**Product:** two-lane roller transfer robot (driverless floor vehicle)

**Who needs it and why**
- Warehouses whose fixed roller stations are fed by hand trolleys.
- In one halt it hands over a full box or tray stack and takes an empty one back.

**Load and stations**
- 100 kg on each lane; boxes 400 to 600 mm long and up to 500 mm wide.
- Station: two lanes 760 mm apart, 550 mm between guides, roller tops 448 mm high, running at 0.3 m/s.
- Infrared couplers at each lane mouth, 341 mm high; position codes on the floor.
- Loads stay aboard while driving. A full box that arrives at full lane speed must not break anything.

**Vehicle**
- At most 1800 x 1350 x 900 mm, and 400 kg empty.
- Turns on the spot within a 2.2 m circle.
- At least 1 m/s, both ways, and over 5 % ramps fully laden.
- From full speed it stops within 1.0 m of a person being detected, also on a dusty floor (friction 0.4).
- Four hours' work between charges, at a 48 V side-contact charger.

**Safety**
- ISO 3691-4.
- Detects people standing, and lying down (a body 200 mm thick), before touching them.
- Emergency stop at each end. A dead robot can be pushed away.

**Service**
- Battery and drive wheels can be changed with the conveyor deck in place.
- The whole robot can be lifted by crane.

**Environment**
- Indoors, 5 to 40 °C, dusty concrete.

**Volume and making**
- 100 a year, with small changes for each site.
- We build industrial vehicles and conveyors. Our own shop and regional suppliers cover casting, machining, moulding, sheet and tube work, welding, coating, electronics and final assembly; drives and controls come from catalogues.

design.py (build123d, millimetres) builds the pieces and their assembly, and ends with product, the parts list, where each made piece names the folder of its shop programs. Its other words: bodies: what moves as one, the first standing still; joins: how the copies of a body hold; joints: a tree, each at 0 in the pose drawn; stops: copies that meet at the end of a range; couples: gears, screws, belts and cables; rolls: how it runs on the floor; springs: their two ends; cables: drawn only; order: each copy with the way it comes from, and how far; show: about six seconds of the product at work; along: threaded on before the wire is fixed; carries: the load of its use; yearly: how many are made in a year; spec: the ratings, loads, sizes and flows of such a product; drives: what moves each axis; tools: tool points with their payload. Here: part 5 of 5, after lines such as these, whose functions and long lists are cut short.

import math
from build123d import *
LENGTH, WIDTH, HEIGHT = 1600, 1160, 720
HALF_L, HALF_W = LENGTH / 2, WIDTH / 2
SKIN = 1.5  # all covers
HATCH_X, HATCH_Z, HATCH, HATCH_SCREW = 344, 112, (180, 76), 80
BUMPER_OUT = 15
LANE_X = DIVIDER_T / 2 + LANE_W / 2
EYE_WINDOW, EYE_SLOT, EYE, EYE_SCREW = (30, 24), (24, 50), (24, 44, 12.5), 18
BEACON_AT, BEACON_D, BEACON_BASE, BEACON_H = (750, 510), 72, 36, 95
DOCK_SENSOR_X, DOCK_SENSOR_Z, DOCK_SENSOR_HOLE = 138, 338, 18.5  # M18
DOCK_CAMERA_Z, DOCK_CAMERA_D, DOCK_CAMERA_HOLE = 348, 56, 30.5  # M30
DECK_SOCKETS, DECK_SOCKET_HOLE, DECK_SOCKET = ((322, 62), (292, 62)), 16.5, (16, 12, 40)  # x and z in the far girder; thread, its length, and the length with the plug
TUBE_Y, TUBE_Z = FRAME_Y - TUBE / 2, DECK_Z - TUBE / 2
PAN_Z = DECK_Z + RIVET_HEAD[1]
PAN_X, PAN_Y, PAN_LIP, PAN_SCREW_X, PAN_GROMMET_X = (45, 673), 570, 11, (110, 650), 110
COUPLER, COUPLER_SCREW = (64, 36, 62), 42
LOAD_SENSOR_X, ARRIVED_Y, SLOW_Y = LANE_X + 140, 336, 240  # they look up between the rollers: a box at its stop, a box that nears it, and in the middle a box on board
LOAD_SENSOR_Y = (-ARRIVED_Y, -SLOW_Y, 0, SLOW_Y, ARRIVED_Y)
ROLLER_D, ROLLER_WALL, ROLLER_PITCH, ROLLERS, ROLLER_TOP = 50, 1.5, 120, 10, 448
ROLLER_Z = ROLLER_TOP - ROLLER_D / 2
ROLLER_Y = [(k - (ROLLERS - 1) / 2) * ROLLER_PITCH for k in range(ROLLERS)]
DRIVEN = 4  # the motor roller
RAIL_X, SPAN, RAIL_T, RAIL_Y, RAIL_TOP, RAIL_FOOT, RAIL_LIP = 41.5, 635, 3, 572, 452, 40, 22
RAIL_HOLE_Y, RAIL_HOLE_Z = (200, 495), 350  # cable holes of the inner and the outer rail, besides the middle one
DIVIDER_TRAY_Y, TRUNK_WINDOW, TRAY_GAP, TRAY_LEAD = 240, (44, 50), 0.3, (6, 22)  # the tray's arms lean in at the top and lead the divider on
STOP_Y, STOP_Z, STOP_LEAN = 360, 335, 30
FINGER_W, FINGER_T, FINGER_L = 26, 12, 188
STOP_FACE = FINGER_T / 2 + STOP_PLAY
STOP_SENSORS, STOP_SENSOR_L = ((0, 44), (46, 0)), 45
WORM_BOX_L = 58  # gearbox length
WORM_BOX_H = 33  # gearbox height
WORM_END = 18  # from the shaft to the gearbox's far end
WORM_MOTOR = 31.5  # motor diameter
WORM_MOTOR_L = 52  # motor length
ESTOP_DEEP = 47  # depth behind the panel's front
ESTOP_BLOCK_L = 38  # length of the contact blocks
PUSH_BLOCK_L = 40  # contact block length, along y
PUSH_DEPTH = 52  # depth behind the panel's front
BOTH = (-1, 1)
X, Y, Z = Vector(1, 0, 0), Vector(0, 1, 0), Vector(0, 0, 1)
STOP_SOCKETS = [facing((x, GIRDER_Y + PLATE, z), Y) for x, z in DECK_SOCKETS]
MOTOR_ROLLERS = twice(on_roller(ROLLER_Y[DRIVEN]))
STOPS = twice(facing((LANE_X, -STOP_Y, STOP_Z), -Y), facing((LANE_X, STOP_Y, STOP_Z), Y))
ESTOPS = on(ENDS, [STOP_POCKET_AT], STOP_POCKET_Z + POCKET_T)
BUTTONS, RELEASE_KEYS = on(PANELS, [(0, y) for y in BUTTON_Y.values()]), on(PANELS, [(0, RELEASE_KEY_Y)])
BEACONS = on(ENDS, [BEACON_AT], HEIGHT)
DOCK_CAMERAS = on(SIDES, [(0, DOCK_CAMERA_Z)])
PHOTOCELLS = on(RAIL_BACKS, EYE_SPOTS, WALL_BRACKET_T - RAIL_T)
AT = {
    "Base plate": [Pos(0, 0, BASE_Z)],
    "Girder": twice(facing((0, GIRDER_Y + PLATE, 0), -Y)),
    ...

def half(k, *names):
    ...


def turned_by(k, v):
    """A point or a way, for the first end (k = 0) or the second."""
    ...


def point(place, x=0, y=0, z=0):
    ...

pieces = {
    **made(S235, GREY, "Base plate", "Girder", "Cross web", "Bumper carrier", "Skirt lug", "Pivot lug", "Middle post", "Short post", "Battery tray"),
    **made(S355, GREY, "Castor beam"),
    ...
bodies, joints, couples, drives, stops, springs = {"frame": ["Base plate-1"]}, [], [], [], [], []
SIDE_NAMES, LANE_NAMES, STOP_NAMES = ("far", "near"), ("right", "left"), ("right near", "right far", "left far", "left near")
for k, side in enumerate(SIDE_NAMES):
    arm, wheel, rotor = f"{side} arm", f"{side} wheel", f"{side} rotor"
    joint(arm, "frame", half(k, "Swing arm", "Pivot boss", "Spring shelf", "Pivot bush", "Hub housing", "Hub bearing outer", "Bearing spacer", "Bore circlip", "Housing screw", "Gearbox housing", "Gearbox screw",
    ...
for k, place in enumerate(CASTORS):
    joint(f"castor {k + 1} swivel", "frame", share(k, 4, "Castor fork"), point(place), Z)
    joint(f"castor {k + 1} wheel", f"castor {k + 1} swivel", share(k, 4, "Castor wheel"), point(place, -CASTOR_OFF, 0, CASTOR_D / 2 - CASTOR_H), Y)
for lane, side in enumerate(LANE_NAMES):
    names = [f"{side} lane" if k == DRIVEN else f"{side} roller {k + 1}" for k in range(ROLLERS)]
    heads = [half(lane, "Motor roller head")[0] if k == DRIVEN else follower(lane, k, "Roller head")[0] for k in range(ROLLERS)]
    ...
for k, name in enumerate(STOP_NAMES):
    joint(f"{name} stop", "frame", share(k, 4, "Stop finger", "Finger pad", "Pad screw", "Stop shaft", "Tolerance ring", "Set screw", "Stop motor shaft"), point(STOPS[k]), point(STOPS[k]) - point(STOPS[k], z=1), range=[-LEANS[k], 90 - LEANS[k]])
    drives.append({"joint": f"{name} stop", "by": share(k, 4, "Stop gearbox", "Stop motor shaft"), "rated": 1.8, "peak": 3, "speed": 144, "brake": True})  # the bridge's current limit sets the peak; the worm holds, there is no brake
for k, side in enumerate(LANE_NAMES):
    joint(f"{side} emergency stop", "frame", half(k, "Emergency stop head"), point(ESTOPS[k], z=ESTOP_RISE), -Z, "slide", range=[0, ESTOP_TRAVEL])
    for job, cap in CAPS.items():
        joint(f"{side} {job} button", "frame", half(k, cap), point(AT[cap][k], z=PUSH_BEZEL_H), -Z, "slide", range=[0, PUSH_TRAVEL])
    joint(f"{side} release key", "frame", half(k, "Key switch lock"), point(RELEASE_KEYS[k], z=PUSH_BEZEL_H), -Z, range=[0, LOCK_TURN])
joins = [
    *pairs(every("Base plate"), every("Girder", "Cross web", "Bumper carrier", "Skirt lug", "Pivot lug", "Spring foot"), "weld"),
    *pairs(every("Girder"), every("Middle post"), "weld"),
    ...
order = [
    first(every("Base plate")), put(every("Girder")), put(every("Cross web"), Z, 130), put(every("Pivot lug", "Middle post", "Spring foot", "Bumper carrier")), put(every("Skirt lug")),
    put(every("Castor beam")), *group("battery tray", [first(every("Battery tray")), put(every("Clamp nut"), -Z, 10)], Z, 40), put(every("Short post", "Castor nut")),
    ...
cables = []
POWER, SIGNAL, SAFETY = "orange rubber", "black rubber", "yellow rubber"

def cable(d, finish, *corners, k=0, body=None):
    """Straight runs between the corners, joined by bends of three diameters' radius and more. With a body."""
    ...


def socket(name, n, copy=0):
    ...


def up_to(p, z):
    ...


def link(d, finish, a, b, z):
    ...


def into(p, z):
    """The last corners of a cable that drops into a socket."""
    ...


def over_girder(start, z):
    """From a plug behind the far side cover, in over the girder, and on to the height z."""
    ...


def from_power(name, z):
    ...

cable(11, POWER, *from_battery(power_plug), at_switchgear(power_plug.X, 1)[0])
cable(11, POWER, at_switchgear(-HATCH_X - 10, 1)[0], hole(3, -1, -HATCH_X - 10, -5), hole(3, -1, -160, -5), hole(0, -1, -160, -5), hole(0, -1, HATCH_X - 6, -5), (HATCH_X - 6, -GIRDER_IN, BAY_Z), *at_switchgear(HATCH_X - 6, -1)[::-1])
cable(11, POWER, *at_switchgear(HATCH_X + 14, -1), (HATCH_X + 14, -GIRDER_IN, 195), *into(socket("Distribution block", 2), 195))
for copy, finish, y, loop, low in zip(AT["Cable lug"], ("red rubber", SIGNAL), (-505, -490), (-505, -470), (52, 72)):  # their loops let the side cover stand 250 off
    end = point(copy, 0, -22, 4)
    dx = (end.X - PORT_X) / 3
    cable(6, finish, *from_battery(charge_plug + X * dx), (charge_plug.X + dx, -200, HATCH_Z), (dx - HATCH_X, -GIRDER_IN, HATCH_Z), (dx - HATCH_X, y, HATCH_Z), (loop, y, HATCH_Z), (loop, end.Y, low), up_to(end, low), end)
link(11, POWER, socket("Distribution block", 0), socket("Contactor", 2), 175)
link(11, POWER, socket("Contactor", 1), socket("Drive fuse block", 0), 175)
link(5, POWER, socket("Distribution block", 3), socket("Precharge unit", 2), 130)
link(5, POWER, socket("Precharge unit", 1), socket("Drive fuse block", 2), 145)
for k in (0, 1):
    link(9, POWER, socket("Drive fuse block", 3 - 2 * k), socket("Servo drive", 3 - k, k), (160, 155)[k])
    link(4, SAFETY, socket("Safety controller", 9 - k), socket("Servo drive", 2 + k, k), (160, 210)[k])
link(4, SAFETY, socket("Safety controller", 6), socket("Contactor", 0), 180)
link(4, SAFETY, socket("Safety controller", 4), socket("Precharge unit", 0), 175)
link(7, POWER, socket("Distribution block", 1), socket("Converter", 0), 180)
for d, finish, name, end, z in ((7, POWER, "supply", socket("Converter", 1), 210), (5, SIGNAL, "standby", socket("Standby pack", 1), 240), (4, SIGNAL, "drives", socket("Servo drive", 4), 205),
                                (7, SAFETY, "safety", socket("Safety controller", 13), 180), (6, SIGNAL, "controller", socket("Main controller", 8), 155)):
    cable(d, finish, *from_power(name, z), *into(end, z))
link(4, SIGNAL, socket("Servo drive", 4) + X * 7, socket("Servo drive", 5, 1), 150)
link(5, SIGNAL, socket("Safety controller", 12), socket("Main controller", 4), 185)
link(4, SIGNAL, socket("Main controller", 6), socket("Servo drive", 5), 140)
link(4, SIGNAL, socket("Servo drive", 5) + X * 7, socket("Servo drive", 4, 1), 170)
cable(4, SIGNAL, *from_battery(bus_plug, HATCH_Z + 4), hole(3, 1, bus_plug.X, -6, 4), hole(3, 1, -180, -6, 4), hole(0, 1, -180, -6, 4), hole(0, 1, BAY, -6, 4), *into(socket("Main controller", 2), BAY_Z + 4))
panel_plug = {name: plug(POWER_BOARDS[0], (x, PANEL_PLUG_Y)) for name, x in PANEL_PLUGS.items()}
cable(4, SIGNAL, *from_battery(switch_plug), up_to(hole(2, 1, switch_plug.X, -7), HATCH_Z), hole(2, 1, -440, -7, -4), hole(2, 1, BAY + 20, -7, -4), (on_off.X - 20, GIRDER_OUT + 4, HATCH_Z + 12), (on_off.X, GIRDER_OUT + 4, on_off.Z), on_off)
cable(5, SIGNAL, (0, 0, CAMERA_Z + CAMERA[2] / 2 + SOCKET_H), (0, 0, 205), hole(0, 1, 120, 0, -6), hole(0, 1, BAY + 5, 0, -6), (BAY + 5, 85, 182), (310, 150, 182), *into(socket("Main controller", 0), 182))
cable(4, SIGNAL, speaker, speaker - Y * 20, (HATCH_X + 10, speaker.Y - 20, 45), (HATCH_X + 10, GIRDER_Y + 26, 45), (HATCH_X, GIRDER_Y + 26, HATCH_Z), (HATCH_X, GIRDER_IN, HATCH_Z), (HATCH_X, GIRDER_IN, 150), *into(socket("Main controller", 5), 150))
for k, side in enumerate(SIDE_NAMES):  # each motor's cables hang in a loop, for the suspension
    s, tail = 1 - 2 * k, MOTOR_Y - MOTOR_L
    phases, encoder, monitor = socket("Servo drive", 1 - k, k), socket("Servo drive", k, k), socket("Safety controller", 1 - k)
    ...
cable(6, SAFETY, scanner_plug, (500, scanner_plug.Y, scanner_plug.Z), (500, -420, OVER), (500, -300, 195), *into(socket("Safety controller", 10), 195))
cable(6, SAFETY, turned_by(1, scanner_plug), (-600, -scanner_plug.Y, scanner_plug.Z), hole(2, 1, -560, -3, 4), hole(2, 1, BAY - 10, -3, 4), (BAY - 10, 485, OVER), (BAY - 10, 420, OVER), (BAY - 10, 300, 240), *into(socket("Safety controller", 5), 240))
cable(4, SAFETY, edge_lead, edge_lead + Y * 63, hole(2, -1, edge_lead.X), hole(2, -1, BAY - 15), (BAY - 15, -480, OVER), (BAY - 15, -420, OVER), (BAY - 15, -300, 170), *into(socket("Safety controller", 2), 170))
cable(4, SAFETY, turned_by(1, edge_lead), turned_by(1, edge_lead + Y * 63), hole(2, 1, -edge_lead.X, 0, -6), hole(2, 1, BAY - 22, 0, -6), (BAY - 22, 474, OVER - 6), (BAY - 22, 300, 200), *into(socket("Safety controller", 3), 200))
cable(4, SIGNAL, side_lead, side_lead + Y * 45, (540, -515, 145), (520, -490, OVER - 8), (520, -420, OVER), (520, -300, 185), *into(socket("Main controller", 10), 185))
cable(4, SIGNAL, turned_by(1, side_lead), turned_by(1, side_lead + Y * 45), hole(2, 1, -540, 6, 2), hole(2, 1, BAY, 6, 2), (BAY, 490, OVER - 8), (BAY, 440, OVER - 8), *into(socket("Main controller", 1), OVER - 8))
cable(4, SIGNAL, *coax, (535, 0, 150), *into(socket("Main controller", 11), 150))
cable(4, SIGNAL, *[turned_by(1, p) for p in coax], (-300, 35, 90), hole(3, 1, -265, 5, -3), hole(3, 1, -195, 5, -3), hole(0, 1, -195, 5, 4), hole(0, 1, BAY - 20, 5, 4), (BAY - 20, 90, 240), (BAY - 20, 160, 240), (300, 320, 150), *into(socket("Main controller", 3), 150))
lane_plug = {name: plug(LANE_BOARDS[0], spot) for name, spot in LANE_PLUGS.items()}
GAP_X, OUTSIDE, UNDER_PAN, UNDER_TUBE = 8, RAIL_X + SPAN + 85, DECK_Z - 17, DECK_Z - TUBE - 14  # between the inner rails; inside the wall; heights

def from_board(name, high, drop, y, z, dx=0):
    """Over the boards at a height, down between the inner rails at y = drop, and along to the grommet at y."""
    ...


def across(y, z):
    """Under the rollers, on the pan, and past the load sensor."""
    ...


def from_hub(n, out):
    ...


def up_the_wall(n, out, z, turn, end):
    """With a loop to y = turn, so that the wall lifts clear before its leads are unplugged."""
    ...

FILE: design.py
for k, side in enumerate(LANE_NAMES):
    trunk = [turned_by(k, p) for p in (*from_board("trunk", 535, 0, 0, RAIL_HOLE_Z - 5), (PAN_GROMMET_X, 0, RAIL_HOLE_Z - 5))]
    under = [(-PAN_GROMMET_X, 0, UNDER_TUBE), (60, 60, UNDER_TUBE), (140, 80, UNDER_PAN)] if k else [(PAN_GROMMET_X, 0, UNDER_PAN - 15)]
    cable(7, POWER, *trunk, *under, *from_power(f"{side} lane", under[-1][2])[::-1])
    start, out = from_hub(4, 20)
    down = [turned_by(k, p) for p in (start, out, up_to(out, TUBE_Z), (672, out.Y, TUBE_Z), (672, out.Y, UNDER_TUBE - 10), (565, out.Y, UNDER_TUBE - 10))]
    under = [(x, -out.Y, z) for x, z in ((-565, UNDER_PAN), (-80, UNDER_PAN), (-35, UNDER_TUBE), (60, UNDER_TUBE), (200, UNDER_PAN))] if k else [(520, -150, UNDER_PAN + 10)]
    cable(7, SAFETY, *down, *under, *over_girder(point(STOP_SOCKETS[k], z=DECK_SOCKET[2]), under[-1][2])[::-1])
    back, z = point(STOP_SOCKETS[k], 3, 0, -DECK_SOCKET[1]), (170, 160)[k]  # behind the socket the cores part: to the safety controller, and to the power board
    cable(6, SAFETY, back, back - Y * 25, (back.X + 12, back.Y - 25, z), *into(socket("Safety controller", 11 - 4 * k), z))
    back, end, through = point(STOP_SOCKETS[k], -4, 0, -DECK_SOCKET[1]), panel_plug[f"{side} panel"], Vector(HATCH_X + (7, -7)[k], (410, 412)[k], HATCH_Z - 5)
    cable(5, SAFETY, back, (back.X, through.Y, back.Z), through, (through.X, 503 + 12 * k, through.Z), (end.X, 503 + 12 * k, end.Z), end)
    card, card_out, hub = socket("Roller card", 0), socket("Roller card", 2), socket("Junction box", 17)
    cable(6, SIGNAL, *from_board("card", 512, 9, 9, RAIL_HOLE_Z + 4), *across(9, RAIL_HOLE_Z + 4), (OUTSIDE, card.Y, card.Z), card, k=k)
    cable(6, SIGNAL, *from_board("hub", 505, -9, -9, RAIL_HOLE_Z + 4), *across(-9, RAIL_HOLE_Z + 4), (OUTSIDE, hub.Y, hub.Z), hub, k=k)
    axle_end = point(MOTOR_ROLLERS[0], z=SPAN + 20)
    cable(6, SIGNAL, axle_end, (OUTSIDE, axle_end.Y, ROLLER_Z), (OUTSIDE, card_out.Y, ROLLER_Z), (OUTSIDE, card_out.Y, card_out.Z), card_out, k=k)
    start = lane_plug["camera"]
    cable(4, SIGNAL, start, up_to(start, 580), (0, -450, 580), (0, -450, DOCK_CAMERA_Z), point(DOCK_CAMERAS[0], z=-45), k=k)
    for n, (end, s) in enumerate((("near", -1), ("far", 1))):
        y = s * RAIL_HOLE_Y[0]
        for m, finish in enumerate(("red rubber", SIGNAL)):
            tag = point(AT["Stop motor tags"][n], WORM_END - WORM_BOX_L - WORM_MOTOR_L - 8, BOTH[m] * 0.33 * WORM_MOTOR, -WORM_BOX_H / 2)
            z = RAIL_HOLE_Z - 6
            cable(2.5, finish, *from_board(f"{end} motor", 545 + 14 * n + 3 * m, s * (DIVIDER_TRAY_Y + 50), y + 2 * s * BOTH[m], z, 2 * BOTH[m]), (tag.X + 25 * s, y + 2 * s * BOTH[m], z), tag + X * 25 * s, tag, k=k)
        for m, spot in enumerate(STOP_SENSORS):
            tail = point(STOPS[n], *spot, -STOP_FACE - STOP_SENSOR_L)
            z = RAIL_HOLE_Z + 3
            cable(3.5, SIGNAL, *from_board(f"{end} sensors", 552 + 14 * n + 4 * m, s * (DIVIDER_TRAY_Y + 30), y + 3 * s * BOTH[m], z, 2 * BOTH[m]), (tail.X, y + 3 * s * BOTH[m], z), tail - Y * 30 * s, tail, k=k)
    for n, out, cell in zip((1, 9, 3, 11), (42, 64, 30, 20), PHOTOCELLS):
        back, (start, out) = point(cell, z=EYE[2]), from_hub(n, out)
        cable(3.5, SIGNAL, start, out, up_to(out, 470), (out.X, back.Y, min(back.Z, 505)), *([(out.X, back.Y, back.Z)] if back.Z > 505 else []), back, k=k)
    for n, out, y, dy, dz in zip((12, 15, 10, 8, 6), (40, 50, 46, 56, 64), LOAD_SENSOR_Y, (-6, -3, 0, 3, 6), (-7, -2, -7, -2, -7)):
        lead, (start, out), z = Vector(LOAD_SENSOR_X + EYE[1] / 2, y, PAN_Z + SKIN + EYE[2] / 2), from_hub(n, out), RAIL_HOLE_Z + dz
        turn = lead + X * (14 + 2 * abs(dy))
        cable(3.5, SIGNAL, start, out, (out.X, dy, z), (650, dy, z), (630, 8 * dy, lead.Z), *([(turn.X, y / 2, lead.Z), turn] if y else []), lead, k=k)
    for n, out, s, x, z, y_end in ((0, 14, -1, LANE_X, 330, TUBE_Y - COUPLER[1] / 2), (2, 34, -1, LANE_X + DOCK_SENSOR_X, DOCK_SENSOR_Z, HALF_W - 45),
                                   (14, 32, 1, LANE_X, 330, TUBE_Y - COUPLER[1] / 2), (16, 18, 1, LANE_X + DOCK_SENSOR_X, DOCK_SENSOR_Z, HALF_W - 45)):
        (start, out), y = from_hub(n, out), s * (RAIL_HOLE_Y[1] + (4 if x > LANE_X else -4))
        cable(3.5, SIGNAL, start, out, (out.X, y, RAIL_HOLE_Z), (x + 60, y, RAIL_HOLE_Z), (x, y, z), (x, s * y_end, z), k=k)
    contacts = point(ESTOPS[0], z=-ESTOP_DEEP)
    cable(7, SAFETY, *up_the_wall(5, 36, 535, -60, contacts), k=k)
    cable(3.5, SIGNAL, *up_the_wall(7, 62, 540, 200, point(BUTTONS[0], z=-PUSH_DEPTH)), k=k)
    cable(3.5, SIGNAL, *up_the_wall(13, 48, 535, -250, point(BEACONS[0], z=-18)), k=k)
    for n, (switch, x) in enumerate(zip((*BUTTONS[1:3], RELEASE_KEYS[0], BUTTONS[3]), (11, -11, 7, -7))):  # the wires of three buttons and the key switch join the emergency stop's lead
        for s in BOTH:
            ends = point(switch, 0, s * (PUSH_BLOCK_L / 2 - 6), -PUSH_DEPTH), contacts - Y * s * (ESTOP_BLOCK_L / 2 - 5) + X * x
            link(2.5, SAFETY, *[Vector(turned_by(k, p)) for p in ends], 588 + 8 * n - 2 * s)

WHEELS = [[f"{side} wheel", f"Tyre-{k + 1}"] for k, side in enumerate(SIDE_NAMES)] + [[f"castor {k + 1} wheel", f"Castor wheel-{k + 1}"] for k in range(4)]
LANE_LOAD = 100  # kg

product = {
    "name": "Two-lane roller transfer robot",
    "yearly": 100,
    "pieces": pieces,
    "bodies": bodies,
    "joins": joins,
    "joints": joints,
    "stops": stops,
    "couples": couples,
    "springs": springs,
    "drives": drives,
    "rolls": {"along": [1, 0, 0], "wheels": WHEELS},
    "tools": [{"on": f"Motor roller tube-{k + 1}", "at": turned_by(k, (LANE_X, ROLLER_Y[DRIVEN], ROLLER_Z)), "payload_kg": LANE_LOAD} for k in (0, 1)],  # a box's weight goes through the roller's axis
    "carries": [{"on": half(k, "Roller tube")[2:-2] + half(k, "Motor roller tube"), "newtons": 9.81 * LANE_LOAD} for k in (0, 1)],
    "cables": cables,
    "order": order,
    "show": [
        {"move": {"left near stop": -STOP_LEAN}, "seconds": 0.3},
        {"move": {"roll": 700}, "seconds": 1.1},
        {"move": {"left near stop": 90 - STOP_LEAN, "right near stop": 90}, "seconds": 0.7},
        {"move": {"left lane": 1080, "right lane": -1080}, "seconds": 1.6, "steady": True},
        {"move": {"left near stop": -STOP_LEAN, "right near stop": 0, "left far stop": 90, "right far stop": 90}, "seconds": 0.7},
        {"move": {"left lane": 540, "right lane": -1620}, "seconds": 0.8, "steady": True},
        {"move": {"left far stop": 0, "right far stop": 0}, "seconds": 0.7},
        {"move": {"roll": 1300}, "seconds": 1},
    ],
    "spec": {
        "grams": 320000,
        "size": [LENGTH + 2 * BUMPER_OUT, WIDTH + 2 * BUMPER_OUT, HEIGHT + BEACON_H],
        "volts": 48,
        "watts": 1200,
        "loads": [{"on": "Stop finger-1", "newtons": 1400, "way": [0, -1, 0], "at": [LANE_X, FINGER_T / 2 - STOP_Y, ROLLER_TOP + 40]}],  # a full box that hasn't been slowed runs against its stop
    },
}
